Hand-over after the visit to the restaurant chain

They want a self-driving restaurant delivery robot: four open trays, a touch screen with a few keys, and no closed cabinet. Waiters walk too far with full plates, and guests should lift their own dishes off while the robot stands beside the table.

What it has to do:
- Carry 10 kg on each tray, 40 kg in all. Each tray takes a 300 mm platter, with 170 mm free above the lower three.
- Turn round in a 700 mm aisle. Stay under 1,350 mm high, so that staff see over it, and under 65 kg empty, so that two people can lift it.
- Drive at 1.2 m/s on tiles, climb and hold on 5 degree ramps, and cross 10 mm door sills.
- Run 10 hours, then recharge within 5 hours on the docks they already own. These have sprung contacts 71 and 121 mm above the floor, a beacon at 96 mm, and give 29.2 V at 7 A.
- Stop within 0.6 m from full speed, fully loaded, when somebody hits the stop control, whatever the software is doing.
- Notice a touch at shin height and back away. Never drive forward off a step. Roll by hand with a dead battery.
- Survive 150 N on any tray's rim, 250 N against its front at shin height, and 150 N from behind at the top of the screen with the robot held still.
- Shrug off spilled soup and daily wiping.
- Let a technician change battery and fuses on site, with the robot standing.

Volume is 2,000 a year. Parts and assembly must stay under 3,200 euro, or the lease doesn't work.

We are an ordinary appliance maker. We assemble, cut, fold and machine in house. Suppliers nearby do castings, forgings, tube and wire work, extrusions, pressings, rubber, plastics by moulding, forming or printing, timber, electronics and all the usual finishes.

---

**What the brief adds up to**

I budget 55 kg empty, so 95 kg laden, or 932 N. A 5 degree ramp pulls back with 932 × 0.087 = 81 N; rolling at 2 per cent adds 19 N. Full speed on a 165 mm wheel is 139 rpm.

**1. Turn about the middle**

Two driven wheels stand on the middle line, with a castor near each corner. The farthest corner of the base is about 314 mm from the centre, so the robot turns in a 630 mm circle. With the driven axle 175 mm farther back, the front corner would sweep a radius of √(188² + 427²) = 467 mm, far too much for a 700 mm aisle.

**2. Keep the driven wheels down on a sill**

Six wheels on a rigid frame fail here. With 10 mm under the front castors, the frame lifts the driven wheels 10 × 205/350 = 5.9 mm.

So each side has a rocker that carries driven wheel and front castor, and a link arm that carries the rear castor. The arm's finger presses on a coil spring over the axle (16 N/mm, 5 mm compressed, about 80 N), so grip grows with payload. The driven wheel can stand 12 mm below or 15 mm above the castors' line. A damped strut over each front castor holds the body's pitch.

Rockers and arms are milled from aluminium bar. They turn on 12 mm pins in plastic bushes, in four identical stands sawn from extruded channel.

**3. Drive without gears**

| Each wheel | Needed | Available |
|---|---|---|
| Climb 5° laden | 100 N × 0.0825 m / 2 = 4.1 N m | 10 N m rated |
| Hold on 5° unpowered | 81 × 0.0825 / 2 = 3.3 N m | 5 N m brake |
| Speed | 139 rpm | 250 rpm |

A 6.5 inch hub motor does this directly. A small motor with gearbox, separate wheel and bearings would add parts and assembly work. Each motor has two 6003 bearings and a spring-applied brake. A pull knob at the rear lifts both brakes through cables, for pushing with a dead battery.

**4. Three plates and a low battery**

The base is a stack: a 4 mm steel chassis plate 38 mm above the floor, a 5 mm aluminium equipment plate, and a 5 mm aluminium top plate. The 6.2 kg battery lies on the lowest plate between the wheels and slides out to the rear. All three plates are laser-cut; at 2,000 a year large press tools wouldn't pay.

**5. See all round through a gap**

The lidar stands in the middle of the top plate, in a 47 mm gap between base and upper body. In the nose it would lose the rear half. Four 12 mm stainless posts carry the upper body across the gap, and one narrow duct takes the cables. They hide about 12 degrees behind the duct and 3 behind each post.

Two depth cameras look outward and 8 degrees up, from 199 mm above the floor. With 29 degrees of view below their axis they see the floor from 199/tan 21° = 0.52 m. Two floor sensors look down 85 mm ahead of the trailing front castors' contact and catch steps that the cameras haven't seen.

**6. Trays open to both sides**

One rear column would leave three sides free, but 150 N at a tray's far edge would put 150 × 0.436 = 65 N m into one joint. Uprights at front and rear support each tray at both ends and leave right and left open to guests.

Each upright is a 20 × 80 mm aluminium extrusion inside a folded 2 mm skin. Its slots take the tray carriers and the cables. The lowest tray lies on a closed tub, the next two on steel channels, and the fourth is a moulding that stands on a 6 mm plate, which ties the uprights together.

A channel with 100 N spread along it and 150 N at mid-span sees 22 N m over 440 mm, or 72 MPa in bending. On the rim the 150 N also twist tray and channel, by 150 × 0.214 = 32 N m; that stress has still to be worked out.

**7. A screen that takes a shove**

The 8 inch screen leans back 40 degrees on two folded brackets, 24 × 4 mm in S355. From behind, 150 N acts 149 mm above their feet: 11.2 N m each, over 64 mm³, is 175 MPa, against a yield of 355.

The same push bends the head's moulded back. With one rib at each bracket it would be good for an estimated 130 N as a lasting load, so each bracket has two, 8 mm apart and tied together at the screw bosses. With a 40 mm strip of the 2.5 mm floor, a pair has a section modulus of 188 mm³ where one rib has 100, which lifts the estimate to 130 × 1.88 = 244 N.

**8. A bumper that fails safe**

The bumper slides 8 mm on two pins against two 3.4 N springs, so about 7 N trips it. At rest its screws hold two microswitches down; a bump releases them, and a broken lead reads as a bump. Rubber pads in the middle and at both ends take the 250 N.

The stop button has two channels. Either one drops the brakes and the driver's run input without software.

**9. Processes that fit 2,000 a year**

- Covers: injection-moulded ABS, 3 mm thick, 1 degree of draft. Thermoforming needs cheaper tools but gives no bosses or ribs behind the face. One side panel, turned round, fits both sides and saves a mould.
- Folded parts: laser and press brake. Only the 18 small brackets in each robot, 36,000 a year, earn a progressive die.
- Three lower trays: drawn from 2 mm aluminium, then brushed and anodised for wiping.

**Bought in**

Hub motors with brakes, struts, castors, bushes, pins, buffers, brake release, 25.6 V 25 Ah battery, motor driver, computer, contactor, fuses, switches, sensors, display, Android board and fasteners.

**Cables and spills**

Motor leads leave the axles in slack loops. Grommets have a 20 mm bore, so finished leads pass with their plugs on. Leads to the head and the stop button run up through the duct and climb in the uprights' side slots behind snap-in strips; they unplug just behind the rear cover. The duct stands 12 mm above the deck, and 3 mm kerbs surround posts and lidar.

**Assembly**

1. Set the rockers on the chassis plate, seat the springs, lower the link arms, and fix the stands.
2. Fit battery guides and bumper.
3. Add the equipment plate with its electrics, then the top plate with lidar and posts.
4. Fit fascia, side panels and lid.
5. Build the uprights on the deck, set it on the posts, and lower the tub.
6. Fit liners, carriers, top carrier, skins, top tray, head and trays.
7. Slide in the battery and close the rear cover.

For service, four screws open the rear cover on battery and fuses.

**Check against the brief**

| Target | Verdict |
|---|---|
| 10 kg a tray, 40 kg | to be tested |
| 300 mm platter | met; about 357 mm behind the screen's neck, more on the other trays |
| 170 mm free height | met; 193 mm at the carriers' end tabs |
| 700 mm aisle | met; 630 mm circle, about 660 mm with the longer stance |
| Under 1,350 mm | met; about 1,200 mm |
| Under 65 kg | 55 kg budgeted, 64 kg with the ballast against tipping; to be weighed |
| 1.2 m/s, 5° ramp | met by the motor and brake ratings on dry tiles; on a wet ramp the tyres may slide, to be tested |
| 10 mm sill | to be tested, at a creep; it needs nearly all the grip, and if the wheels slip, the front castors must be larger |
| 10 hours | to be tested; 640 Wh allows 64 W, and the electronics take about 39 W; laden rolling at full speed adds 19 × 1.2 = 23 W before losses, so the share of driving has to be worked out |
| Recharge in 5 h, existing docks | bars at 71 and 121 mm, receiver at 96 mm; met. 25 Ah / 7 A = 3.6 h leaves 1.4 h for the taper and the electronics' draw; to be timed |
| Stop in 0.6 m | missed by the brakes alone, at an estimated 0.7 m; with the driver they give 150 N, and with rolling drag I expect 0.52 m, or 0.56 m with the ballast, to be tested; without that drag it is 0.58 m, or 0.62 m, a miss that the stronger brakes below must cure |
| Touch, steps | to be tested |
| Push by hand | met by the pull knob; its 12 mm turn both brake levers 30 degrees, and rolling takes 19 N laden |
| 150 N on rims, 250 N on bumper | to be tested |
| 150 N at the screen | brackets met; moulded back estimated good for about 240 N as a lasting load, to be tested |
| Spills, wiping | to be tested |
| Service standing | met |
| 3,200 euro | not costed; quotes and assembly times must be added up before release; served by hub motors, the shared side panel, identical stands and laser-cut sheet |

Trade-offs, of which I accept only the last; the first two are misses that must be put right before release, and the model has neither remedy yet; the next two stay open:
- The footprint that suits the aisle makes the robot easy to tip. Empty and braked, it goes over at about 540 N × 0.145 m / 1.06 m, some 70 N at the top tray. A leaning guest or a pulling child can do that: it needs a longer stance and more weight low down, within the 700 mm aisle and 65 kg. With 20 mm more at each end and 9 kg of ballast it stands 628 N × 0.165 m / 1.06 m = 98 N; push tests must show that this is enough, and if not, those two limits have to go back to the chain. Castor arms, bumper and covers have to be worked out for the longer stance, and the springs for the ballast.
- If the supply fails, the brakes act alone. I estimate 0.7 m on the level. They must be made strong enough to stop it in 0.6 m alone, ballast included. The torque has to be worked out, and tests on dry tiles must show that the driven wheels, which carry only about half the weight, don't skid and that it doesn't pitch over. Down a ramp, 121 − 81 = 40 N are left to slow 95 kg. From 0.8 m/s that would take 1.0 m, so the controller keeps to 0.4 m/s on ramps. With 0.1 s for the brakes to close, it then stops in 0.05 + 0.49² / (2 × 0.42) = 0.34 m, or 0.44 m with the ballast.
- On a wet floor two braked wheels skid. The tyres have rubber and tread made for wet tiles, and staff can set a lower speed of 0.6 m/s at the screen, as it can't tell a wet floor by itself. With a friction of only 0.1 under half the weight, it would slide 1.6 m from full speed on the level, but 0.06 + 0.6² / (2 × 0.49) = 0.43 m from 0.6 m/s. On a wet 5 degree ramp the same friction gives only 0.1 × 466 = 47 N against a pull of 81 N, so the robot would slide down with its brakes closed, at any speed. Staff must keep it off wet ramps unless tests show enough grip. Laden stops on wet tiles and wet ramps are still to be tested. The chain must be asked whether it can work with the lower speed and without wet ramps; if not, tyres with a friction of at least 0.31 on wet tiles must be found, as with 0.1 even braked castors would leave 0.12 + 1.2² / (2 × 0.98) = 0.85 m from full speed.
- When a front castor points forward and is raised to its stop, the bumper's lowest rib meets that wheel a little before the pads. The rib must be cut back there, with the lower end of the upright rib that crosses it.
- No floor sensor looks to the rear, so it backs only over floor it has just crossed, or onto its dock.

design.py (build123d, millimetres) builds the pieces and their assembly, and ends with product, the parts list, where each made piece names the folder of its shop programs. Its other words: bodies: what moves as one, the first standing still; joins: how the copies of a body hold; joints: a tree, each at 0 in the pose drawn; holds_by: the pair that keeps a setting, or hand, or load; stops: copies that meet at the end of a range; loops: pins that close a linkage; couples: gears, screws, belts and cables; followers: pushed along until they touch; rolls: how it runs on the floor; springs: their two ends; cables: drawn only; order: each copy with the way it comes from, and how far; show: about six seconds of the product at work; along: threaded on before the wire is fixed; bends: pressed aside as the other moves; carries: the load of its use; yearly: how many are made in a year; spec: the ratings, loads, sizes and flows of such a product; drives: what moves each axis; tools: tool points with their payload. Part 1 of 5:

FILE: design.py
"""Four-tray restaurant delivery robot. It drives toward -y on two hub motors and four castors."""

import functools
import math

from build123d import *


# ---------------------------------------------------------------- general
WALL = 3  # moulded covers
INSIDE_R = WALL / 2  # where their walls meet
DRAFT = 1  # degrees
LEAN = math.tan(math.radians(DRAFT))
SEAM = 0.5
EDGE_BREAK = 0.3  # on the cut edges of large sheet pieces that hands meet
CLEAR = {3: 3.4, 4: 4.5, 5: 5.5, 6: 6.6, 8: 9}  # clearance holes
WELL_SLOT = 5.5  # M4 slots that point to the middle of lid and tub take up the scatter of their shrinkage
PITCH = {2: 0.4, 3: 0.5, 4: 0.7, 5: 0.8, 6: 1, 8: 1.25}  # metric coarse threads
BOSS_D, BOSS_PILOT = 7.5, 2.8  # for 3.5 mm tapping screws
RIB, RIB_DRAFT = 1.8, 0.6

# ---------------------------------------------------------------- base covers
WIDTH = 464
GROUND, BASE_TOP = 33, 225
LID_Z = BASE_TOP - WALL
COVER_TOP = LID_Z - 0.3
END_X = 190  # half width of fascia and rear cover
# side panel: height, y of the lip, x and y where the lip ends, x and y of the corner, x at the middle
SIDE_ROWS = [(GROUND, 220, 197, 217, 205, 195, 214), (45, 230, 199, 227, 209, 199, 218), (65, 236, 201, 233, 214, 202, 224),
             (100, 237, 203, 234, 221, 203, WIDTH / 2), (COVER_TOP, 237, 202, 234, 219, 203, 230)]
SIDE_EDGE = 7
FIELD_Y, FIELD_Z, FIELD_R, GROOVE_W, GROOVE_DEEP = 190, 106, 20, 3, 0.7  # a groove sets off the upper field of each flank
SIDE_RIBS, SIDE_RIB_Z, SIDE_RIB_X = (-165, -55, 55, 165), (112, 196), 214
FASCIA_Y, FASCIA_R, FASCIA_LOW, FASCIA_RIM, FASCIA_EDGE = -264, 765, 117, -226, 4
POCKET = [(14, 192), (70, 181), (139, 181), (157, 212), (159, 240)]  # camera pocket, x and z
POCKET_X, POCKET_R, SPLAY = 20, 14, 14  # its floor leaves the face at x and turns outward
EYE_ALONG, EYE_Z, EYE_L, EYE_H = 49, 199, 76, 18
PANE_T, PANE_LAP = 2, 3
LIGHT_PATH, LIGHT_R, LIGHT_W = [(84, 169), (146, 169), (165, 202), (176, 212)], 20, 7
LIGHT_FLANGE, LIGHT_FLANGE_T, LED_W, LED_T = 12, 1.4, 6, 1.6
FASCIA_RIBS, FASCIA_RIB_Z, FASCIA_RIB_H = (-150, -110, -70, -35, 35, 70, 110, 150), (121, 157), 6
SONAR_Z, SONAR_DISH, SONAR_SINK, SONAR_D = 146, 30, 1.5, 16
BUMPER_Y, BUMPER_R, BUMPER_X, BUMPER_TOP, BUMPER_CORNER, BUMPER_RIM = -274, 800, 188, 115, 28, 7
BUMPER_RIBS, BUMPER_TIES, BUMPER_CREST = (64, 84, 94), (-150, -90, 90, 150), -246  # level and upright ribs
BUMPER_BRACES = (20, 70, 105, 135, 170)  # to either side; they keep the level ribs from buckling
REAR_Y, REAR_RIM, REAR_EDGE = 250, 222, 10  # rear cover
PAD_W, PAD_H, PAD_Z, PAD_RISE = 112, 76, 96, 5
BULGE_W, BULGE_H = 70, 50  # a bulge as deep as the pad clears each rear castor, which swings back as its link arm rises
BAR_L, BAR_H, BAR_T, BAR_PITCH, BAR_SCREWS, BAR_THREAD = 90, 15, 12, 50, 60, 7  # charging bars
LUG_T, LUG_REACH, LUG_H, LUG_SLOT = 0.8, 7, 9, (22, 10)  # ring terminals and their windows in the cover
VENT_Z, VENT_L, VENT_W, VENT_PITCH, VENTS = 172, 40, 4, 10, 13
MAIN_SWITCH, MAIN_SWITCH_D, KNOB_HOLE = (-150, 170), 22, 24  # x and z; its knob looks through the rear cover
RELEASE_AT, RELEASE_KNOB_D, RELEASE_L, RELEASE_PULL, RELEASE_CABLES = (-MAIN_SWITCH[0], MAIN_SWITCH[1]), 30, 40, 12, 8  # so does the brakes' hand release
REAR_RIB = 220
LID_WELL_D = 9
LID_RIB_X, LID_RIB_Y = (60, 165), (80, 195)
KERB_H, KERB_T = 3, 2  # collars round posts and lidar, which keep spills out of the base
DUCT_Y, DUCT_W, DUCT_L, DUCT_PITCH = 178, 34, 62, 31  # cable duct across the gap
GROMMET_D = 25  # its bore of 20 passes a finished lead with its USB, RJ45 or JST plug
DUCT_TOP, DUCT_PLAY = 292, 1  # it stands up through the deck, so that what leaks into the tub drains past it

# ---------------------------------------------------------------- frame of the base
CHASSIS_Z, CHASSIS_T = 38, 4
CHASSIS_TOP = CHASSIS_Z + CHASSIS_T
CHASSIS_X, CHASSIS_ARM, SPINE_X, CHASSIS_FRONT = 200, 130, 78, -243
FRAME_FRONT, FRAME_REAR = -219, 239
WHEEL_WELL, CLAMP_WELL = (152, 164), (90, 100)  # inner edge and length; both open to the side
CASTOR_X, CASTOR_Y, CASTOR_ROOM = 132, 175, 76
CASTOR_D, CASTOR_W, CASTOR_H, CASTOR_TRAIL, CASTOR_BOLT = 75, 25, 100, 30, 8
CASTOR_PLATE, CASTOR_HOLES, CASTOR_T, CASTOR_RACE, CASTOR_RACE_H, CASTOR_HUB = (77, 67), (61.5, 51.5), 2.5, 50, 9, 32
SHELF_Z, SHELF_T, SHELF_X, SHELF_REAR = 124, 5, 190, 236  # the equipment plate
SHELF_TOP = SHELF_Z + SHELF_T
SHELF_NOTCH, SHELF_CORNER = (52, 38), (10, 22)  # width and depth; the leads of battery and dock rise through the notch, and the corners clear the rear cover
SHELF_NOSE, CLIFF_AT = (146, -243), (CASTOR_X, -230)  # its nose holds a floor sensor ahead of each front castor
SPACER_D, SPACER_BOLT, SPACER_THREAD, SPACER_AT = 16, 8, 14, [(140, 108), (182, 190)]
PLATE_Z, PLATE_T, PLATE_X, PLATE_CORNER = 211, 5, 207, (190, 175)
PLATE_TOP = PLATE_Z + PLATE_T
THREAD_MOUTH, CHAMFER = 0.3, 0.5  # lead-in of turned and milled pieces
BRACKET_T, BRACKET_W, BRACKET_HOLE, BRACKET_END, BRACKET_CORNER = 2, 16, 14, 7, 3
CLINCH_HOLE = 5.4  # for an M4 clinch nut
SIDE_FIX_Y, SIDE_FIX_LOW, SIDE_FIX_HIGH = 115, 205, 212
FASCIA_FIX_Y, FASCIA_FIX_HIGH, FASCIA_FIX_LOW = -224, 128, 180
REAR_FIX_Y, REAR_FIX_HIGH, REAR_FIX_LOW = 244, 100, 70
FIX_LOW_Z, FIX_MID_Z, FIX_HIGH_Z = CHASSIS_Z - BRACKET_T, SHELF_Z - BRACKET_T, PLATE_TOP + BRACKET_T

# ---------------------------------------------------------------- drive
WHEEL_D, WHEEL_W, TRACK, RIM_D = 165, 45, 360, 126  # 6.5 inch hub motor
AXLE_Z = WHEEL_D / 2
AXLE_D, AXLE_FLAT, AXLE_L, AXLE_SHOULDER, AXLE_BORE = 16, 13.4, 40.3, 48, 8
STATOR_D, STATOR_W, STATOR_SLOTS, STATOR_WEB = 104, 24, 27, (-3, 1)
AIR_GAP, MAGNET_T, MAGNETS, ENCODER_T = 0.7, 3, 30, 1.6
BEARING_BORE, BEARING_D, BEARING_W, BEARING_AT = 17, 35, 10, (-20, 8)  # 6003
BRAKE_D, BRAKE_BACK, BRAKE_FRONT, BRAKE_GAP = 84, -45.5, -24.5, 0.2  # along the axle, from the middle of the tyre
DISC_D, DISC_HUB, DISC_BACK, DISC_T = 72, 26, -30, 3
HAND_AT, HAND_PIVOT, HAND_ARM, HAND_T, HAND_TURN = -38, 45, 23, 4, 30  # the brake's release lever: along the axle, above it, length, thickness and swing
BRIDGE_L, BRIDGE_W, BRIDGE_POST, BOWDEN_D = 68, 10, 6, 4  # the bridge that carries it takes the cable's sheath at either end
FLAT_Z = AXLE_D / 2 - AXLE_FLAT  # the axle's flat, from its axis
CLAMP_L, CLAMP_T, CLAMP_PINCH, CLAMP_THREAD, CLAMP_HOLES = 52, 8, 0.4, 13.5, (26, 32)  # 3 N m on each screw holds 60 N m at the flat

# ---------------------------------------------------------------- suspension; heights count from the axle
# On each side a rocker carries drive wheel and front castor, and a link arm the rear castor; the arm's finger bears on a spring over the axle, so that grip
# grows with the payload. A coil-over strut over each front castor holds the body's pitch and damps it, and cellular buffers stiffen the end of the travel.
PIVOT_Y, PIVOT_D, PIVOT_L, PIVOT_PLAY = 85, 12, 70, 0.5
ROCK, LINK_ROCK = (-4, 6), (-3, 4.5)  # degrees; the drive wheel then stands 12 below or 15 above the line of the castors
LEVER_W, LEVER_BELOW, LEVER_HEEL = 40, 12.5, 20
LEVER_X = TRACK / 2 - AXLE_SHOULDER - LEVER_W / 2
SEAT_Z, SEAT_L, SEAT_HOLES, SEAT_THREAD = CASTOR_H - AXLE_Z, 42, (24, 26), 10  # where the castor arms are screwed on
SADDLE_Y, SADDLE_FRONT, SADDLE_TOP = 28, -32, 27.5
FINGER_TIP, SHANK_Y, FINGER_END, SHANK_TOP, FINGER_TOP = -36, 33, 45, 32.7, 52.5  # the first three along y, from the axle
COIL_D, COIL_WIRE, COIL_TURNS, COIL_FREE, COIL_L = 24, 2.8, 4, 43, 38  # the wheel spring: 16 N/mm, 82 N under the empty robot
COIL_Z, COIL_SEAT_D, COIL_SEAT, COIL_ROOM = 11.5, 26, 8, 30  # both seats keep the spring when rocker and link arm hang on their stops
FINGER_LOW = COIL_Z + COIL_L - COIL_SEAT
STRUT_LUG, STRUT_EYE, STRUT_SCREWS, STRUT_WINDOW = (12, 32, 18), 10, 20, (38, 44)  # a lug at each end of a strut, and its way through the equipment plate
STRUT_PIN_D, STRUT_EYE_D, STRUT_EYE_W, STRUT_SEAT, STRUT_STROKE = 8, 14, 10, 16, (6.2, 9.7)  # stroke: in and out
STRUT_D, STRUT_BORE, STRUT_ROD, STRUT_PISTON, STRUT_COIL_D, STRUT_WIRE = 16, 12, 6, (48, 52), 24, 2.5
BUSH_D, BUSH_L, BUSH_FLANGE, BUSH_T, BUSH_PRESS = 14, 15, 20, 1, 0.06  # plastic bushes in H7 seats
BUSH_BORE = 12.13  # as sold; pressed in it closes to 12.07, E10, on an h8 pin
OUTRIGGER_T, OUTRIGGER_NECK = 8, 19  # the castor arm; its neck runs so far past the pivot
OUTRIGGER_TOP = CASTOR_H + OUTRIGGER_T
STRUT_L = PLATE_Z - OUTRIGGER_TOP - 2 * STRUT_EYE
STAND_WALL, STAND_L, STAND_Y, STAND_THREAD = 12, 42, 78, 14
STAND_GAP = LEVER_W + 2 * BUSH_T + PIVOT_PLAY
STAND_SCREW_X = (STAND_GAP + STAND_WALL) / 2
DOWEL_D, DOWEL_L, DOWEL_Y = 4, 16, 13  # spring pins, which set the wheels parallel
WHEEL_BUFFER, WHEEL_BUFFER_Y, DROOP_BUFFER_Y = (14, 7), -23, 55  # rubber stops on rocker and link arm: diameter and height, and where they lie
CASTOR_BUFFER, CASTOR_BUFFER_AT = (20, 14), [(148, -191), (148, 147)]  # 2 above the castor arms

# ---------------------------------------------------------------- bumper mechanism
BUMP, BUMP_PAD, PAD_SEAT, PAD_GRIP = 8, (56, 26, 10), 4, 0.3  # the stroke ends on a rubber pad, which is pressed into a pocket of the block
BLOCK_L, BLOCK_W, BLOCK_H, BLOCK_SCREWS, BLOCK_THREAD = 116, 60, 48, (80, 44), 18
BLOCK_FRONT = BUMPER_CREST + BUMP + BUMP_PAD[2] - PAD_SEAT
BLOCK_Y, BLOCK_REAR = BLOCK_FRONT + BLOCK_W / 2, BLOCK_FRONT + BLOCK_W
# A knock off the middle turns the bumper by 2 degrees, until its end lands on a corner pad. The pads take the load, and the pins only guide.
CORNER_PAD, CORNER_PAD_AT = (12, 42, 3), (177, 82)  # x and z
CORNER_T, CORNER_X, CORNER_TAB, CORNER_Z = 3, 189.5, 170, (61, 112)  # the pad's bracket: outer face of its web, and the edges of its tab
CORNER_FOOT, CORNER_SCREWS, CORNER_EDGE = (164, -181, -133), [(173, -172), (173, -142)], [(-200, 80), (-133, 100)]  # the web's lower edge clears the castor
CORNER_FRONT = BUMPER_CREST + BUMP + CORNER_PAD[2]
PIN_X, PIN_D, PIN_BORE, PIN_L = 42, 8, 5.3, 80
PIN_Z = (GROUND + BUMPER_TOP) / 2
PIN_SLOTS, PIN_SLOT_H = (9.6, 14), 8.2  # front and rear half; they hold the bumper level and let either end go in alone
INSERT_HOLE, INSERT_BOSS = 6, 12  # tapered, for an M5 heat-set insert
PIN_BOSS_Y = BLOCK_REAR - PIN_L
RETURN_D, RETURN_WIRE, RETURN_COILS, RETURN_FREE = 11, 0.7, 5, 29  # 3.4 N as fitted
RETURN_L = BLOCK_FRONT - PIN_BOSS_Y
YOKE_T, YOKE_BAR, YOKE_EAR, YOKE_RISE, YOKE_CORNER = 3, 18, 24, 26, 3
SWITCH_X, SWITCH_Y, SWITCH_PITCH, SWITCH_T, SWITCH_THREAD = 44, -184, 9.5, 6.4, 6.5
SWITCH_HINGE, SWITCH_REACH, SWITCH_LIFT, SWITCH_LEAF = (-8.6, 7.6), 16, 12.5, 0.3
# At rest a screw in the yoke holds each lever down, set 0.5 past its click. A bump lets it go, so no stroke can overload it and a broken lead reads as a bump.
SWITCH_TOUCH, SWITCH_HELD, SETTER_L, SETTER_TIP = 5, 9.5, 8, 3.1  # SWITCH_HELD: degrees from free
SWITCH_CASE, SWITCH_PLUNGER = (19.8, 10.2, 7.3), -2.5  # length, height, top above the holes
SWITCH_Z = CHASSIS_TOP + BLOCK_H

# ---------------------------------------------------------------- battery and electronics
BATTERY, BATTERY_REAR = (116, 316, 80), 194  # it lies on the chassis plate and slides out to the rear
BATTERY_FRONT = BATTERY_REAR - BATTERY[1]
BATTERY_EAR_X, BATTERY_EAR_T, HANDLE, HANDLE_Z = 72, 3, (96, 28, 8), 58  # handle: width, reach, bar
PLUG, PLUG_Z = (36, 22, 20), 100
GUIDE_T, GUIDE_L, GUIDE_H, GUIDE_FOOT, GUIDE_SCREWS = 2.5, 100, 40, 22, (70, 14)
FOAM, FOAM_CORNER, FOAM_FITTED, FOAM_Z = (90, 30, 10), 5, 7, 65
BOARD, BOARD_CORNER, BOARD_AT, STANDOFF_H = (140, 108, 1.6), 3, (100, 174), 6
BOARD_HOLES = [(x, y) for x in (-65, 65) for y in (-44, 44)] + [(0, -35), (0, 35)]
BOARD_Z = SHELF_TOP + STANDOFF_H
PLUG_ROW = 46  # the plugs stand in two rows along the board's edges; those that are joined last face the rear cover
FRONT_PLUGS = {"left light": -54, "left front": -43, "sonar": -31, "right front": -18, "right light": -7, "computer": 9, "driver": 28, "left brake": 43, "right brake": 53}
REAR_PLUGS = {"battery": -57, "dock": -48.5, "charge": -41, "hand release": -33, "keys": -21, "stop": -6, "head": 8, "supply": 21, "coil": 35}
FUSE, FUSE_AT, FUSE_SCREWS, FUSE_BLADE, FUSE_PITCH = (64, 30, 26), (-72, 216), 76, (6, 5, 19), 18
CONTACTOR, CONTACTOR_AT, CONTACTOR_SCREWS = (34, 30, 32), (-125, 160), 46
DIODE, DIODE_AT, DIODE_SCREWS = (40, 24, 16), (-52, 146), 52
COUPLER, COUPLER_AT, EARTH_AT = (16, 32, 16), (-4, 146), (-40, 184)
DRIVER, DRIVER_Y, COMPUTER, COMPUTER_Y = (151, 97, 52), 28, (151, 90, 38), -156
SOCKET, SOCKET_WALL, SOCKET_H = 9, 1, 3
MOTOR_LEAD_D, MOTOR_LEAD_AT, BRAKE_LEAD = 6, (72, -42), (-44, 25)  # where the brake's lead crosses the rocker: y and height from the axle
DRIVER_SOCKETS = {"plus": (-50, 150), "minus": (-30, 171), "control": (40, 160)}  # x and z on its rear face
MOTOR_SOCKET = (28, 160)  # on its front face, to either side
CASE_SCREWS, CASE_EAR, CASE_EAR_T = (141, 60), 10, 3
ISOLATOR_Y, ISOLATOR_W, ISOLATOR_FOOT, ISOLATOR_SCREWS = 242, 44, 30, (24, 22)  # the main switch's bracket
LIDAR_W, LIDAR_BASE, LIDAR_D, LIDAR_H, LIDAR_SCREWS, LIDAR_LEAD = 77, 20, 74, 39, 60, (16, -10)
COMPUTER_SOCKETS = {"board": (40, -122), "head": (COUPLER_AT[0], -122), "lidar": (LIDAR_LEAD[0], -132)}
CAMERA_TILT, CAMERA_SET = 8, 8  # it looks upward, from so far behind the pocket's floor, and sees the floor from 0.52 m and a table top from 0.73 m
CAMERA_LEAD = 68  # how far behind its face a camera's lead turns down to the computer
CAMERA_DEEP, CAMERA_SCREWS, CAMERA_PLUG = 20, 45, (18, 10)  # the mount is notched for its USB plug
MOUNT_T, MOUNT_Y, MOUNT_H, MOUNT_DROP, MOUNT_SCREW_X = 2, -238, 22, 22, 7
MOUNT_TAB, MOUNT_WING, MOUNT_SPINE = 26, 60, (8, 19)  # the spine's edges, behind the pocket's floor
MOUNT_BORE = (4, 12)  # the long bosses are stepped, which keeps their cores stiff
SWITCH_LEAD_AT = (36, -218)

# ---------------------------------------------------------------- upper body
POST_X, POST_Y, POST_D = 135, 160, 12
STUD_HOLE, TOMMY_D = 8.4, 4  # a bar through the post holds it while its nuts are tightened
STUD_D, STUD_L, STUD_TIP, STUD_NECK_D, STUD_NECK_L = 8, 17, 1, 6.2, 2.5  # the posts' studs and their reliefs
TUB_Z, TUB_H = 272, 82
TUB_TOP = TUB_Z + TUB_H
COLUMN_W, COLUMN_D, FACE_Y, SKIN_T = 140, 30, 250, 2
INNER_Y = FACE_Y - COLUMN_D
BODY_PLAN = (WIDTH / 2, FACE_Y - SKIN_T - 0.2, 158, 66)  # half width, half depth, half of the flat front, corner radius
BODY_EDGE = 4
DECK_Z, DECK_T, DECK_INSET = 274, 6, 4
DECK_TOP = DECK_Z + DECK_T
TUB_WELLS = [(x, y) for x in (-150, 150) for y in (-110, 110)] + [(0, -60), (0, 60)]
WELL_D, WELL_WALL, WELL_FLOOR_R = 11, 2.2, 1
GATE_DISH, GATE_SINK = 16, 1  # the sprue's scar lies in a dish, clear of the lowest tray
TRAY_GAP, TRAY_SPACER_D, SEAL_T, SEAL_PLAN = 2, 7, 3, (130, 11)  # each tray screw clamps the rim on a spacer, which a foam strip holds and seals
TRAY_W, TRAY_L, TRAY_H, TRAY_R, TRAY_T, TRAY_BEND, TRAY_PITCH = 430, 2 * (INNER_Y - TRAY_GAP), 15, 50, 2, 3, 220
TRAY_SCREW_X, TRAY_SCREW_Z = 54, 9.5
TRAY_Z = [TUB_TOP + k * TRAY_PITCH for k in range(3)]
TOP_Z, TOP_H, RECESS, RECESS_PLAN, RECESS_DRAFT = 1018, 40, 20, (210, 217, 152, 52), 3
RECESS_EDGE = 2
TOP_PLATE_T = 6
TOP_RIBS, TOP_RIB_X, STOP_RIBS = (30, 105, 190), 95, 32  # ribs stand on the carrier, under the side rims and on both sides of the stop button
TOP_BOSSES = [(x, y) for x in (-140, 140) for y in (-140, 0, 140)] + [(0, -70), (0, 70)]
NECK_W, NECK_TOP, NECK_REACH, NECK_FOOT = 170, 1074, 110, -146
NECK_WINDOW = (156, -217, -162)  # width, front and rear edge
KEY_PITCH, KEY_Z, KEY_D = 48, 1037, 19
REAR_KEY_X, REAR_KEY_Z, STOP_D, STOP_PANEL = 100, 331, 16, 2
STOP_X, STOP_NOTCH = 54, 24  # the stop button stands over the hollow beside the rear core, which takes its plugs
STOP_BLOCK, STOP_TABS, STOP_TAB, STOP_PLUG = 28, (13.3, 8.8), (0.5, 2.8, 6), (4.5, 14, 18)
CORE_W, CORE_D, CORE_PITCH, CORE_BORE, CORE_THREAD = 80, 20, 20, 4.2, 16  # 20 x 80 profile with 6 mm slots
SLOT_W, SLOT_LIP, SLOT_ROOM, SLOT_DEEP = 6.2, 1.8, 11, 6.1
CORE_Y = INNER_Y + SKIN_T + CORE_D / 2
CORE_PORTS = [(k - 1.5) * CORE_PITCH for k in range(4)]
SLOT_X = CORE_PORTS[-1]
LIP_X, RELIEF = 44, 2  # return lips of the skins
COLUMN_LOW, COLUMN_HIGH = TUB_TOP + SEAM, TOP_Z - RELIEF
LINER_SCREW_Z = [z + TRAY_SCREW_Z for z in TRAY_Z] + [COLUMN_HIGH - 12]
GUSSET_T, GUSSET_X, GUSSET_H, GUSSET_L, GUSSET_FOOT, GUSSET_TOE = 3, 50, 60, 70, 24, 18
GUSSET_SLOT_Z, GUSSET_SCREWS = (22, 48), [(x, y) for x in (-65, 65) for y in (22, 58)]
BEAM_T, BEAM_W, BEAM_H, BEAM_TAB, BEAM_TAB_W, BEAM_SCREW_Z = 2.5, 96, 15, 25, 78, 16  # tray carriers
BEAM_PLAY = 0.1  # at each end, for the liners' coat
RISER_X, RISER_LEAVES, RISER_NOTCH = 36.3, 38.5, (35.5, 228)  # the cables climb in the cores' side slots
SLOT_COVER_Z, SLOT_COVER_L, SLOT_COVER_T, SLOT_BARB = 370, 580, 0.8, 0.4  # a strip keeps them there

# ---------------------------------------------------------------- head
HEAD_W, HEAD_H, HEAD_T, HEAD_R, HEAD_EDGE, HEAD_SPLIT, HEAD_WALL = 244, 160, 30, 26, 5, 12, 2.5
HEAD_Z, HEAD_LEAN = 1079, 40
GLASS_W, GLASS_H, GLASS_R, GLASS_T = 208, 127, 12, 2
LCD = (184, 114, 4)  # 8 inch, 16:10
HEAD_SCREWS = [(x, y) for x in (-111, 111) for y in (30, 130)]
HEAD_WELL = (2, 6.2, 1.6)  # floor, bore and wall of the screw wells
HEAD_RIB_H, HEAD_RIB_T, HEAD_RIB_PITCH = 13, 1.6, 8  # two pairs of ribs lead a push on the head to the brackets' bosses
ARM_X, ARM_W, ARM_T, ARM_BEND, ARM_KNEE, ARM_END, ARM_FOOT = 64, 24, 4, 8, 34, 86, 38  # head brackets
ARM_SCREWS, ARM_FOOT_SCREWS = (52, 76), (15, 30)
UI_BOARD, UI_Y, UI_HOLES, UI_RISE = (110, 70, 1.6), 99, (102, 62), 8
SPEAKER_AT, SPEAKER_D, ANTENNA_AT, HEAD_SLOT = (95, 80), 40, (-95, 80), (90, 16, 69)
UI_SOCKETS = (78, 8, 6)  # on the board's back, over the slot

# ---------------------------------------------------------------- ways of standing
UP, DOWN, FRONT, BACK = (0, 0, 0), (180, 0, 0), (90, 0, 0), (-90, 0, 0)  # turns that point a piece's z that way
FOOT = (Align.CENTER, Align.CENTER, Align.MIN)
HANG = (Align.CENTER, Align.CENTER, Align.MAX)
BOTH = (Location(), Rot(0, 0, 180))  # front and rear, or right and left
HEAD = Location((0, -FACE_Y, HEAD_Z), (90 - HEAD_LEAN, 0, 0))


def grid(size, centre=(0, 0)):
    """The four corners of a hole pattern."""
    return [(centre[0] + i * size[0] / 2, centre[1] + j * size[1] / 2) for i in (-1, 1) for j in (-1, 1)]


def across(y):
    """The upright plane at y, with x to the right and z up; its normal points to the front."""
    return Plane.XZ.offset(-y)


def in_head(x, y, z):
    return tuple((HEAD * Pos(x, y, z)).position)


def bow(x, inset=0):
    """The y of the fascia's face at x, or of what lies inset behind it."""
    return FASCIA_Y + FASCIA_R - math.sqrt((FASCIA_R - inset) ** 2 - x**2)


def pocket_floor(side):
    """The floor of a camera pocket, centred on its window; its normal points outward."""
    return Location((side * POCKET_X, FASCIA_Y, EYE_Z), (0, 0, side * SPLAY)) * Location((side * EYE_ALONG, 0, 0), FRONT)


def camera_face(side):
    """The middle of a camera's face; its normal points the way the camera looks."""
    return pocket_floor(side) * Location((0, 0, -CAMERA_SET), (-CAMERA_TILT, 0, 0))


def mirrored(places):
    """The same places on the right and on the left."""
    return [(s * x, y) for s in (1, -1) for x, y in places]


def radial(places, z):
    """The places at that height, each with its x pointing away from the middle."""
    return [Location((x, y, z), (0, 0, math.degrees(math.atan2(y, x)))) for x, y in places]


KNEE_Y = in_head(0, ARM_KNEE, -HEAD_T - ARM_T / 2)[1]
CASTORS = [(x, y) for y in (-CASTOR_Y, CASTOR_Y) for x in (CASTOR_X, -CASTOR_X)]
STANDS = [(x, y) for y in (-STAND_Y, STAND_Y) for x in (LEVER_X, -LEVER_X)]
STAND_SCREWS = [(x + s * STAND_SCREW_X, y) for x, y in STANDS for s in (-1, 1)]
DOWELS = [(x + s * STAND_SCREW_X, y + s * DOWEL_Y) for x, y in STANDS for s in (-1, 1)]
SPACERS = [p for x, y in SPACER_AT for p in grid((2 * x, 2 * y))]
POSTS = grid((2 * POST_X, 2 * POST_Y))
CORE_ENDS = [(x, s * CORE_Y) for s in (-1, 1) for x in CORE_PORTS]
STANDOFFS = [(BOARD_AT[0] + x, BOARD_AT[1] + y) for x, y in BOARD_HOLES]
EARS = [(x + s * apart / 2, y) for (x, y), apart in ((FUSE_AT, FUSE_SCREWS), (CONTACTOR_AT, CONTACTOR_SCREWS), (DIODE_AT, DIODE_SCREWS)) for s in (-1, 1)]
CASE_HOLES = grid(CASE_SCREWS, (0, COMPUTER_Y)) + grid(CASE_SCREWS, (0, DRIVER_Y))
ISOLATOR_HOLES = [(MAIN_SWITCH[0] + s * ISOLATOR_SCREWS[0] / 2, ISOLATOR_Y - ISOLATOR_SCREWS[1]) for s in (-1, 1)]
RELEASE_HOLES = [(-x, y) for x, y in ISOLATOR_HOLES]
STRUT_PLACES = mirrored([(LEVER_X, -CASTOR_Y)])
STRUT_LUG_X = LEVER_X - (STRUT_EYE_W + STRUT_LUG[0]) / 2
STRUT_HOLES = mirrored([(STRUT_LUG_X, s * STRUT_SCREWS / 2 - CASTOR_Y) for s in (-1, 1)])
CASTOR_BUFFERS = [p for place in CASTOR_BUFFER_AT for p in mirrored([place])]
SHELF_GROMMETS = mirrored([MOTOR_LEAD_AT, SWITCH_LEAD_AT])
DUCT_HOLES = [(0, DUCT_Y - DUCT_PITCH / 2), (0, DUCT_Y + DUCT_PITCH / 2)]
GUIDES = [Location((s * (BATTERY[0] / 2 + SEAM), 0, CHASSIS_TOP), (0, 0, -90 * s)) for s in (1, -1)] + [Location((0, BATTERY_FRONT - FOAM_FITTED, CHASSIS_TOP), (0, 0, 180))]
GUIDE_HOLES = [tuple((place * Pos(s * GUIDE_SCREWS[0] / 2, GUIDE_SCREWS[1], 0)).position)[:2] for place in GUIDES for s in (-1, 1)]


def fixing(x, y, z, facing, hanging=False):
    """The outer corner of a cover bracket; facing: 0 front, 90 right, 180 rear, 270 left."""
    return Location((x, y, z), (0, 0, facing)) * Rot(0, 180 * hanging, 0)


SIDE_FIXINGS = [fixing(x, y, z, 90, z == FIX_HIGH_Z) for x, z in ((SIDE_FIX_LOW, FIX_LOW_Z), (SIDE_FIX_HIGH, FIX_HIGH_Z)) for y in (-SIDE_FIX_Y, SIDE_FIX_Y)]
FASCIA_FIXINGS = [fixing(s * x, FASCIA_FIX_Y, z, 0, z == FIX_HIGH_Z) for x, z in ((FASCIA_FIX_LOW, FIX_MID_Z), (FASCIA_FIX_HIGH, FIX_HIGH_Z)) for s in (-1, 1)]
COVER_FIXINGS = [turn * place for turn in BOTH for place in SIDE_FIXINGS] + FASCIA_FIXINGS
# Door brackets stay on the frame; the rear cover and the battery are screwed to them from behind.
REAR_FIXINGS = [fixing(s * x, REAR_FIX_Y, z, 180, z == FIX_HIGH_Z) for x, z in ((REAR_FIX_LOW, FIX_LOW_Z), (REAR_FIX_HIGH, FIX_HIGH_Z)) for s in (-1, 1)]
BATTERY_FIXINGS = [fixing(s * BATTERY_EAR_X, BATTERY_REAR, SHELF_Z, 180, True) for s in (-1, 1)]
DOOR_FIXINGS = REAR_FIXINGS + BATTERY_FIXINGS
FIXINGS = COVER_FIXINGS + DOOR_FIXINGS


def fixing_holes(places, z):
    """Where the brackets at that height are screwed to their plate."""
    return [tuple((place * Pos(0, BRACKET_HOLE, 0)).position)[:2] for place in places if abs(place.position.Z - z) < SEAM]


def boss_ends(places):
    """The ends of the bosses that these brackets are screwed to; z points into the cover."""
    return [place * Location((0, 0, BRACKET_HOLE), FRONT) for place in places]


# The lid's screws also hold the covers' upper brackets. A short key reaches them in the scanning gap, so fascia and side panels come off by themselves.
LID_WELLS = fixing_holes(FIXINGS, FIX_HIGH_Z)
LOW_FIXINGS = [place for place in FIXINGS if round(place.position.Z) in (FIX_LOW_Z, FIX_MID_Z)]


# ================================================================ shared sketches and features
def plan(sizes, inset=0, z=0):
    """Outline of tub and top tray: flat ends, round corners and bowed sides."""
    half_w, half_d, flat, r = sizes
    centre_y, bulge = half_d - r, half_w - flat - r
    turn = math.asin(2 * bulge * centre_y / (bulge**2 + centre_y**2))
    x, y, end = flat + (r - inset) * math.cos(turn), centre_y + (r - inset) * math.sin(turn), half_d - inset
    with BuildSketch(Plane.XY.offset(z)) as outline:
        with BuildLine():
            for s in (1, -1):
                Line((-s * flat, -s * end), (s * flat, -s * end))
                RadiusArc((s * flat, -s * end), (s * x, -s * y), inset - r)
                ThreePointArc((s * x, -s * y), (s * (half_w - inset), 0), (s * x, s * y))
                RadiusArc((s * x, s * y), (s * flat, s * end), inset - r)
        make_face()
    return outline.sketch


def bent(points, t, plane, radius=None):
    """Section of a sheet t thick along a centre line, bent to an inside radius of t unless another is given."""
    radius = radius or t
    corners = [Vector(*p) for p in points]
    ways = [(b - a).normalized() for a, b in zip(corners, corners[1:])]
    lefts = [Vector(-w.Y, w.X) for w in ways]
    mitres = [lefts[0], *((a + b) / (1 + a.dot(b)) for a, b in zip(lefts, lefts[1:])), lefts[-1]]
    left, right = ([p + m * (s * t / 2) for p, m in zip(corners, mitres)] for s in (1, -1))
    with BuildSketch(plane) as section:
        Polygon(*right, *left[::-1], align=None)
        for k, (a, b) in enumerate(zip(ways, ways[1:]), 1):
            inside, outside = (left[k], right[k]) if a.cross(b).Z > 0 else (right[k], left[k])
            fillet(section.vertices().sort_by_distance(outside)[0], radius + t)
            fillet(section.vertices().sort_by_distance(inside)[0], radius)
    return section.sketch


def boss(length, d=BOSS_D, pilot=BOSS_PILOT, bore=None):
    """A drafted screw boss, cored right through unless a bore is given; its end lies on z = 0 and its root toward +z."""
    slope, bore, mouth = math.tan(math.radians(RIB_DRAFT)), bore or length, pilot / 2 + 0.04
    with BuildPart() as post:
        Cone(d / 2, d / 2 + length * slope, length, align=FOOT)
        Cone(mouth, mouth - bore * slope, bore, align=FOOT, mode=Mode.SUBTRACT)
    return post.part


def rib(length, height, t=RIB):
    """A drafted rib along x; its crest lies on z = 0 and its root toward +z."""
    grow = height * math.tan(math.radians(RIB_DRAFT))
    with BuildPart() as blade:
        with BuildSketch():
            Rectangle(length, t - grow)
        with BuildSketch(Plane.XY.offset(height)):
            Rectangle(length + 2 * grow, t + grow)
        loft(ruled=True)
    return blade.part


def well(depth, floor, d=WELL_D, wall=WELL_WALL, hole=CLEAR[4], slot=0):
    """A screw well that stands on z = 0: its outside, and the hollow with the screw's hole, or its slot along x."""
    with BuildPart() as outside:
        Cone(d / 2 + wall, d / 2 + wall + (depth - 1) * LEAN, depth - 1, align=FOOT)
    with BuildPart() as hollow:
        with Locations((0, 0, floor)):
            Cone(d / 2, d / 2 + depth * LEAN, depth, align=FOOT)
        with BuildSketch():
            if slot:
                SlotOverall(slot, hole)
            else:
                Circle(hole / 2)
        extrude(amount=floor)
    return outside.part, hollow.part


def tapped(d, depth, mouth=0.0):
    """A blind tapped hole that goes down from z = 0: thread, the tap drill's run-out and its point."""
    core, floor = (d - PITCH[d]) / 2, depth + 3 * PITCH[d]
    lead_in = [(d / 2 + mouth, 0), (d / 2, -mouth)] if mouth else [(d / 2, 0)]
    return turned([(0, 0), *lead_in, (d / 2, -depth), (core, -depth), (core, -floor), (0, -floor - 0.6 * core)])


def reamed(d, length):
    """An H7 bore along z, about the origin, with a lead-in at each end."""
    end = [(d / 2, length / 2 - CHAMFER), (d / 2 + CHAMFER, length / 2), (0, length / 2)]
    return turned([(r, -z) for r, z in end[::-1]] + end)


def turned(profile):
    """A solid of revolution about z, from its outline in radius and height."""
    with BuildPart() as solid:
        with BuildSketch(Plane.XZ):
            Polygon(*profile, align=None)
        revolve(axis=Axis.Z)
    return solid.part


def tube(outside, bore, length):
    with BuildPart() as ring:
        Cylinder(outside / 2, length, align=FOOT)
        Hole(bore / 2)
    return ring.part


def drum(front_y, radius, inset):
    """All that lies behind a bowed front, from inset behind its face."""
    with BuildPart() as solid:
        with BuildSketch():
            with BuildLine():
                y = front_y + radius - math.sqrt((radius - inset) ** 2 - WIDTH**2 / 2)
                x = WIDTH / math.sqrt(2)
                ThreePointArc((-x, y), (0, front_y + inset), (x, y))
                Polyline((x, y), (x, 0), (-x, 0), (-x, y))
            make_face()
        extrude(amount=TUB_TOP, both=True)
    return solid.part


# ================================================================ covers of the base
def side_section(row, inset, z=None):
    height, lip, lip_x, lip_y, corner_x, corner_y, middle = row
    root_x = END_X - 20
    root_y = lip + (lip - lip_y) * (END_X - root_x) / (lip_x - END_X)
    with BuildSketch(Plane.XY.offset(height if z is None else z)) as section:
        with BuildLine():
            ThreePointArc((corner_x, -corner_y), (middle, 0), (corner_x, corner_y))
            Polyline((corner_x, corner_y), (lip_x, lip_y), (root_x, root_y), (root_x, -root_y), (lip_x, -lip_y), (corner_x, -corner_y))
        make_face()
        fillet(section.vertices().filter_by(lambda v: v.X > END_X), SIDE_EDGE)
        if inset:
            offset(amount=-inset, kind=Kind.INTERSECTION)
    return section.sketch


@functools.cache
def side_body(inset, past=0):
    """The right flank of the base, inset from its face; it runs past its upper and lower edge."""
    sections = [side_section(row, inset) for row in SIDE_ROWS]
    with BuildPart() as body:
        loft(sections[:-1])
        loft(sections[-2:], ruled=True)
        if past:
            extrude(sections[0], amount=past, dir=(0, 0, -1))
            extrude(sections[-1], amount=past, dir=(0, 0, 1))
    return body.part


def make_side_panel():
    with BuildPart() as inside:  # bosses and ribs
        with Locations(*boss_ends(SIDE_FIXINGS)):
            add(boss(20))
        with Locations(*[Location((SIDE_RIB_X, y, sum(SIDE_RIB_Z) / 2), (0, 90, 0)) for y in SIDE_RIBS]):
            add(rib(SIDE_RIB_Z[1] - SIDE_RIB_Z[0], 20))
        add(side_body(WALL - 1), mode=Mode.INTERSECT)
    with BuildPart() as groove:
        with BuildSketch(Plane.YZ.offset(END_X)):
            with Locations((0, BASE_TOP)):
                for grow, mode in ((GROOVE_W, Mode.ADD), (-GROOVE_W, Mode.SUBTRACT)):
                    RectangleRounded(2 * FIELD_Y + grow, 2 * (BASE_TOP - FIELD_Z) + grow, FIELD_R + grow / 2, mode=mode)
        extrude(amount=WIDTH / 2)
        add(side_body(GROOVE_DEEP, WALL), mode=Mode.SUBTRACT)
    with BuildPart() as panel:
        add(side_body(0))
        add(side_body(WALL, WALL), mode=Mode.SUBTRACT)
        add(groove.part, mode=Mode.SUBTRACT)
        split(bisect_by=Plane.YZ.offset(END_X + SEAM))
        add(inside.part)
    return panel.part


def pocket(side, inset, lean=LEAN):
    """A camera pocket, grown by inset."""
    deep = 50
    with BuildSketch(across(FASCIA_Y + deep)) as outline:
        Polygon(*[(side * x, z) for x, z in [*POCKET, (POCKET[0][0], POCKET[-1][1])]][::side], align=None)
        fillet([outline.vertices().sort_by_distance((side * x, z, 0))[0] for x, z in POCKET[1:-1]], POCKET_R)
        if inset:
            offset(amount=inset, kind=Kind.INTERSECTION)
    with BuildSketch(across(FASCIA_Y - 10)) as mouth:
        add(outline.sketch_local)
        offset(amount=(deep + 10) * lean, kind=Kind.INTERSECTION)
    with BuildPart() as hollow:
        loft([outline.sketch, mouth.sketch], ruled=True)
        split(bisect_by=Plane(pocket_floor(side)).offset(-inset))
    return hollow.part


def pocket_edges(face):
    """Where a face of the fascia meets the walls of the camera pockets."""
    return face.edges().filter_by(lambda edge: POCKET_X + WALL < abs(edge.center().X) < LIGHT_PATH[-1][0] and LIGHT_PATH[0][1] < edge.center().Z < COVER_TOP - SEAM)


def end_plan(face_y, rim_y, radius, edge, inset, past, lean=LEAN):
    """Plan of the fascia or the rear cover: a face, bowed if it has a radius, and two drafted returns."""
    way = math.copysign(1, rim_y - face_y)
    rim, middle = rim_y + way * past, face_y + way * inset
    x = END_X - inset - abs(rim_y - face_y) * lean / (2 if radius else 1)
    y = face_y + way * (radius - math.sqrt((radius - inset) ** 2 - x**2)) if radius else middle
    rim_x = x + abs(rim - y) * lean
    with BuildSketch() as outline:
        with BuildLine():
            if radius:
                ThreePointArc((-x, y), (0, middle), (x, y))
            else:
                Line((-x, y), (x, y))
            Polyline((x, y), (rim_x, rim), (-rim_x, rim), (-x, y))
        make_face()
        fillet(outline.vertices().filter_by(lambda v: abs(v.Y - y) < SEAM), edge - inset)
    return outline.sketch


@functools.cache
def fascia_body(inset, past=0):
    with BuildPart() as body:
        extrude(Pos(0, 0, FASCIA_LOW - past) * end_plan(FASCIA_Y, FASCIA_RIM, FASCIA_R, FASCIA_EDGE, inset, past), amount=COVER_TOP - FASCIA_LOW + 2 * past, dir=(0, 0, 1))
        for side in (-1, 1):
            add(pocket(side, inset), mode=Mode.SUBTRACT)
        if inset:  # the inside corners behind the face, small enough to leave no sink on it
            fillet(pocket_edges(body.faces().filter_by(GeomType.CYLINDER).sort_by(SortBy.AREA)[-1]), FASCIA_EDGE - WALL)
        else:  # and those on the pockets' floors
            fillet([edge for side in (-1, 1) for edge in pocket_edges(body.faces().filter_by(Plane(pocket_floor(side)))[0])], INSIDE_R)
        with Locations(Location((0, FASCIA_Y + SONAR_SINK + inset, SONAR_Z), FRONT)):  # dish round the range sensor
            Cone(SONAR_DISH / 2 - 3 + inset, SONAR_DISH / 2 + 3 + inset, 2 * SONAR_SINK, align=FOOT, mode=Mode.SUBTRACT)
    return body.part


def light_bar(side, width, front, back):
    """The bent line of a light strip, between two depths behind the fascia's face."""
    with BuildLine() as path:
        FilletPolyline(*[(side * x, z) for x, z in LIGHT_PATH], radius=LIGHT_R)
    with BuildPart() as bar:
        with BuildSketch(across(FASCIA_RIM)):
            SlotArc(path.wire(), width)
        extrude(amount=60, dir=(0, -1, 0))
        add(drum(FASCIA_Y, FASCIA_R, front), mode=Mode.INTERSECT)
        add(drum(FASCIA_Y, FASCIA_R, back), mode=Mode.SUBTRACT)
    return bar.part


def make_fascia():
    mounts, (bore, deep) = [Location((s * MOUNT_SCREW_X, MOUNT_Y, EYE_Z), FRONT) for s in (-1, 1)], MOUNT_BORE
    with BuildPart() as inside:  # ribs and bosses
        with Locations(*[Location((x, bow(x) + WALL + FASCIA_RIB_H, sum(FASCIA_RIB_Z) / 2), (90, 0, 90)) for x in FASCIA_RIBS]):
            add(rib(FASCIA_RIB_Z[1] - FASCIA_RIB_Z[0], FASCIA_RIB_H + WALL))
        with Locations(*boss_ends(FASCIA_FIXINGS), *mounts):
            add(boss(30))
        with Locations(*mounts):
            Cone(bore / 2 + deep * LEAN, bore / 2, deep, align=FOOT, mode=Mode.SUBTRACT)
        add(fascia_body(WALL - 1, WALL), mode=Mode.INTERSECT)
    with BuildPart() as fascia:
        add(fascia_body(0))
        add(fascia_body(WALL, WALL), mode=Mode.SUBTRACT)
        add(inside.part)
        with BuildSketch(across(FASCIA_RIM)):
            with Locations(*[(pocket_floor(side).position.X, EYE_Z) for side in (-1, 1)]):
                SlotOverall(EYE_L, EYE_H)
            with Locations((0, SONAR_Z)):
                Circle(SONAR_D / 2 + 0.1)
        extrude(amount=60, mode=Mode.SUBTRACT)
        for side in (-1, 1):
            add(light_bar(side, LIGHT_W + 0.4, -1, WALL + 1), mode=Mode.SUBTRACT)
    return fascia.part


def make_light_guide_right():
    with BuildPart() as guide:
        add(light_bar(1, LIGHT_W, 0, WALL + 1))
        add(light_bar(1, LIGHT_FLANGE, WALL, WALL + LIGHT_FLANGE_T))
    return guide.part


def make_light_guide_left():
    with BuildPart() as guide:
        add(mirror(make_light_guide_right(), Plane.YZ, mode=Mode.PRIVATE))
    return guide.part


def make_camera_window():
    with BuildPart() as pane:
        with BuildSketch():
            SlotOverall(EYE_L + 2 * PANE_LAP + 2, EYE_H + 2 * PANE_LAP)
        extrude(amount=PANE_T)
    return pane.part


@functools.cache
def bumper_body(inset):
    """The bumper's solid, inset from its face and its rim."""
    deep = 50
    with BuildPart() as body:
        for y, narrower in ((BUMPER_Y + deep, inset - deep * LEAN / 2), (BUMPER_Y - 1, inset + deep * LEAN / 2)):
            with BuildSketch(across(y)) as outline:
                with Locations((0, (GROUND + BUMPER_TOP) / 2)):
                    Rectangle(2 * (BUMPER_X - narrower), BUMPER_TOP - GROUND - 2 * narrower)
                fillet(outline.vertices().group_by(Axis.Y)[0], BUMPER_CORNER - narrower)
                fillet(outline.vertices().group_by(Axis.Y)[-1], BUMPER_CORNER / 2 - narrower)
        loft(ruled=True)
        add(drum(BUMPER_Y, BUMPER_R, inset), mode=Mode.INTERSECT)
        fillet(body.faces().sort_by(SortBy.AREA)[-1].edges(), BODY_EDGE - inset)
    return body.part

def make_bumper():
    with BuildPart() as inside:
        with Locations(*[Location((x, BUMPER_Y + 36, PIN_Z), (90, 0, 90)) for x in BUMPER_TIES]):
            add(rib(BUMPER_TOP - GROUND, 36))
        add(drum(BUMPER_Y, BUMPER_R, BUMPER_RIM), mode=Mode.SUBTRACT)
        with Locations(*[Location((0, BUMPER_CREST, z), FRONT) for z in BUMPER_RIBS]):  # they carry a knock inward, and end the stroke on the pads
            add(rib(2 * BUMPER_X, 28))
        with Locations(*[Location((s * x, BUMPER_CREST, (BUMPER_RIBS[0] + BUMPER_RIBS[-1]) / 2), (90, 0, 90)) for x in BUMPER_BRACES for s in (-1, 1)]):
            add(rib(BUMPER_RIBS[-1] - BUMPER_RIBS[0], 28))
        with Locations(*[Location((s * PIN_X, PIN_BOSS_Y, PIN_Z), FRONT) for s in (-1, 1)]):
            add(boss(22, INSERT_BOSS, INSERT_HOLE))
        add(bumper_body(WALL - 1), mode=Mode.INTERSECT)
    with BuildPart() as bumper:
        add(bumper_body(0))
        add(drum(BUMPER_Y, BUMPER_R, BUMPER_RIM), mode=Mode.SUBTRACT)
        add(bumper_body(WALL), mode=Mode.SUBTRACT)
        add(inside.part)
    return bumper.part


@functools.cache
def rear_body(inset, past=0):
    with BuildPart() as body:
        extrude(Pos(0, 0, GROUND - past) * end_plan(REAR_Y, REAR_RIM, 0, REAR_EDGE, inset, past), amount=COVER_TOP - GROUND + 2 * past, dir=(0, 0, 1))
        with BuildSketch(across(REAR_Y - inset)):  # insulating pad under the charging bars
            with Locations((0, PAD_Z)):
                RectangleRounded(PAD_W - 2 * inset, PAD_H - 2 * inset, REAR_EDGE - inset)
            with Locations(*mirrored([(CASTOR_X, GROUND)])):  # and the castors' bulges, open below
                RectangleRounded(BULGE_W - 2 * inset, 2 * (BULGE_H - inset), REAR_EDGE - inset)
            split(bisect_by=Plane.ZX.offset(GROUND - past))
        extrude(amount=-PAD_RISE, taper=10)
    return body.part


def make_rear_cover():
    """The service cover: four screws open it on battery, fuses, contactor and control board."""
    outside, hollow = well(REAR_Y - REAR_FIX_Y, WALL, LID_WELL_D)
    with BuildPart() as cover:
        add(rear_body(0))
        add(rear_body(WALL, WALL), mode=Mode.SUBTRACT)
        with Locations(*boss_ends(REAR_FIXINGS)):
            add(outside)
            add(hollow, mode=Mode.SUBTRACT)
        with Locations(Location((0, REAR_Y - 10, PAD_Z + PAD_H / 2 + 8), BACK)):
            add(rib(REAR_RIB, 8))
        with BuildSketch(across(REAR_Y)):
            with Locations((0, VENT_Z)):
                with GridLocations(VENT_PITCH, 0, VENTS, 1):
                    SlotOverall(VENT_L, VENT_W, rotation=90)
            with Locations(*grid((BAR_SCREWS, BAR_PITCH), (0, PAD_Z))):
                Circle(CLEAR[4] / 2)
            with Locations(*[(0, PAD_Z + s * BAR_PITCH / 2) for s in (-1, 1)]):
                SlotOverall(*LUG_SLOT)
            with Locations((0, PAD_Z)):  # for the dock receiver
                Circle(SONAR_D / 2 + 0.1)
            with Locations(MAIN_SWITCH):
                Circle(KNOB_HOLE / 2)
            with Locations(RELEASE_AT):
                Circle(RELEASE_KNOB_D / 2 + 1)
        extrude(amount=PAD_RISE + 1, both=True, mode=Mode.SUBTRACT)
    return cover.part


def duct(inset, past=0):
    """The lid's chimney, which takes the cables across the scanning gap."""
    with BuildPart() as chimney:
        with BuildSketch(Plane.XY.offset(BASE_TOP - 1 - past)):
            with Locations((0, DUCT_Y)):
                SlotOverall(DUCT_L - 2 * inset, DUCT_W - 2 * inset, rotation=90)
        extrude(amount=DUCT_TOP - BASE_TOP + 1 + 2 * past, taper=DRAFT)
    return chimney.part


def lid_openings(grow):
    with BuildSketch() as openings:
        RectangleRounded(LIDAR_W + 2 + 2 * grow, LIDAR_W + 2 + 2 * grow, 13 + grow)
        with Locations(*POSTS):
            Circle(POST_D / 2 + SEAM + grow)
    return openings.sketch


def make_lid():
    _, _, lip_x, lip_y, corner_x, corner_y, middle = SIDE_ROWS[-1]
    front = bow(END_X)
    outside, hollow = well(BASE_TOP - FIX_HIGH_Z, WALL, LID_WELL_D, slot=WELL_SLOT)
    with BuildPart() as lid:
        with BuildSketch(Plane.XY.offset(LID_Z)) as outline:
            with BuildLine():
                ThreePointArc((-END_X, front), (0, FASCIA_Y), (END_X, front))
                Line((4 - END_X, REAR_Y), (END_X - 4, REAR_Y))
                for s in (-1, 1):
                    Polyline((s * END_X, front), (s * lip_x, -lip_y), (s * corner_x, -corner_y))
                    ThreePointArc((s * corner_x, -corner_y), (s * middle, 0), (s * corner_x, corner_y))
                    Polyline((s * corner_x, corner_y), (s * lip_x, lip_y), (s * (END_X - 4), REAR_Y))
            make_face()
            fillet(outline.vertices(), SIDE_EDGE)
        extrude(amount=WALL, dir=(0, 0, 1))
        chamfer(lid.edges().group_by(Axis.Z)[-1], 1)
        with Locations(*[Location((s * x, 0, PLATE_TOP), (0, 0, 90)) for x in LID_RIB_X for s in (-1, 1)]):  # ribs that lie on the top plate
            add(rib(2 * LID_RIB_Y[1], 7))
        with Locations(*[(0, s * LID_RIB_Y[0], PLATE_TOP) for s in (-1, 1)], (0, -LID_RIB_Y[1] + 5, PLATE_TOP)):
            add(rib(2 * LID_RIB_X[1] + 10, 7))
        add(duct(0))
        add(duct(WALL, WALL), mode=Mode.SUBTRACT)
        with Locations(*radial(LID_WELLS, FIX_HIGH_Z)):
            add(outside)
            add(hollow, mode=Mode.SUBTRACT)
        for grow, low, mode in ((KERB_T, BASE_TOP, Mode.ADD), (0, LID_Z, Mode.SUBTRACT)):  # the kerbs, and the openings in them
            with BuildSketch(Plane.XY.offset(low)):
                add(lid_openings(grow))
            extrude(amount=BASE_TOP + KERB_H - low, taper=DRAFT, mode=mode)
    return lid.part


# ================================================================ tub, trays and top tray
@functools.cache
def band_body(z, height, inset, past=0):
    """The drafted block of tub and top tray, inset from its face; it runs past its lower edge."""
    with BuildPart() as body:
        loft([plan(BODY_PLAN, inset - past * LEAN, z - past), plan(BODY_PLAN, inset + (height - inset) * LEAN, z + height - inset)], ruled=True)
        fillet(body.edges().group_by(Axis.Z)[-1], BODY_EDGE - inset)
    return body.part


def key_notch(x, y, width, low, high):
    """A drafted notch in an end wall, open below, which passes the nuts of the buttons."""
    with BuildPart() as notch:
        with BuildSketch(across(y)):
            with Locations((x, high)):
                Trapezoid(width + 0.1 * (high - low), high - low, 87, align=(Align.CENTER, Align.MAX))
        extrude(amount=math.copysign(60, -y))
    return notch.part


def tub_notches(past=1):
    return [key_notch(s * REAR_KEY_X, FACE_Y - 8, 28, TUB_Z - past, REAR_KEY_Z + 15) for s in (-1, 1)]


def make_tub():
    outside, hollow = well(TUB_TOP - DECK_TOP, WALL, slot=WELL_SLOT)
    with BuildPart() as tub:
        add(band_body(TUB_Z, TUB_H, 0))
        add(band_body(TUB_Z, TUB_H, WALL, 1), mode=Mode.SUBTRACT)
        with Locations(*radial(TUB_WELLS, DECK_TOP)):
            add(outside)
            add(hollow, mode=Mode.SUBTRACT)
        for z, r in ((DECK_TOP + WALL, WELL_FLOOR_R), (TUB_TOP - WALL, INSIDE_R), (TUB_TOP, WALL)):  # floor, root and mouth of the wells
            fillet(tub.edges().filter_by_position(Axis.Z, z - 0.1, z + 0.1).filter_by(lambda edge: edge.is_closed), r)
        for z, d, mode in ((TUB_TOP - WALL, GATE_DISH + GATE_SINK, Mode.ADD), (TUB_TOP, GATE_DISH, Mode.SUBTRACT)):
            with Locations((0, 0, z)):
                Cone(d / 2, d / 2 + 3 * GATE_SINK, GATE_SINK, align=HANG, mode=mode)
        with Locations(*[Location((s * 95, 0, TUB_TOP - 12), (0, 0, 90)) for s in (-1, 1)], *[(0, y, TUB_TOP - 12) for y in (-85, 85)]):
            add(rib(400, 10))
        with BuildSketch(Plane.XY.offset(TUB_TOP - WALL - 0.1)):  # ways for the cores
            with Locations((0, -CORE_Y), (0, CORE_Y)):
                Rectangle(CORE_W + 3, CORE_D + 1)
        extrude(amount=2 * WALL, mode=Mode.SUBTRACT)
        add(tub_notches(), mode=Mode.SUBTRACT)
    return tub.part


def tray_body(inset, height):
    with BuildPart() as body:
        with BuildSketch(Plane.XY.offset(inset)):
            RectangleRounded(TRAY_W - 2 * inset, TRAY_L - 2 * inset, TRAY_R - inset)
        extrude(amount=height - inset)
        fillet(body.edges().group_by(Axis.Z)[0], TRAY_BEND + TRAY_T - inset)
    return body.part


def make_tray():
    with BuildPart() as tray:
        add(tray_body(0, TRAY_H))
        add(tray_body(TRAY_T, TRAY_H + 1), mode=Mode.SUBTRACT)
        with BuildSketch(Plane.XZ):
            with Locations((-TRAY_SCREW_X, TRAY_SCREW_Z), (TRAY_SCREW_X, TRAY_SCREW_Z)):
                Circle(CLEAR[4] / 2)
        extrude(amount=TRAY_L, both=True, mode=Mode.SUBTRACT)
    return tray.part


def make_tray_seal():
    """Its origin lies between the tray's two screws."""
    with BuildPart() as seal:
        with BuildSketch():
            RectangleRounded(*SEAL_PLAN, SEAL_T)
            with GridLocations(2 * TRAY_SCREW_X, 0, 2, 1):
                Circle(TRAY_SPACER_D / 2, mode=Mode.SUBTRACT)
        extrude(amount=SEAL_T)
    return seal.part


def neck(inset):
    """The pedestal whose notch the head lies in."""
    low = TOP_Z + TOP_H - RECESS - 1 - inset
    front = -BODY_PLAN[1] + (TOP_H + 2) * LEAN + 0.3
    _, crook_y, crook_z = in_head(0, -SEAM, -HEAD_T - SEAM)
    _, ridge_y, ridge_z = in_head(0, NECK_REACH, -HEAD_T - SEAM)
    if inset == WALL:  # the core reaches a little higher, so that its rounded ridges leave no lumps
        crook_z, ridge_z = crook_z + SEAM, ridge_z + SEAM
    chin = crook_z + (crook_y - front - 2) * math.tan(math.radians(HEAD_LEAN))
    with BuildPart() as pedestal:
        with BuildSketch(Plane.YZ):
            Polygon((front, low - inset), (NECK_FOOT, low - inset), (ridge_y + 3, ridge_z), (ridge_y, ridge_z), (crook_y, crook_z), (front + 2, chin), (front + (chin - low) * LEAN, chin), align=None)
        extrude(amount=NECK_W / 2, both=True)
        if inset:
            offset(amount=-inset, kind=Kind.INTERSECTION)
        with BuildSketch(Plane.XZ):
            with Locations((0, TOP_Z)):
                Trapezoid(NECK_W - 2 * inset, 150, 90 - DRAFT, align=(Align.CENTER, Align.MIN))
        extrude(amount=FACE_Y, mode=Mode.INTERSECT)
        if inset == WALL:  # its inside corners
            fillet(pedestal.edges().filter_by(lambda edge: edge.center().Z > low), INSIDE_R / 2)
        elif not inset:  # the notch
            fillet(pedestal.edges().filter_by(Axis.X).sort_by_distance((0, crook_y, crook_z))[0], INSIDE_R)
    return pedestal.part
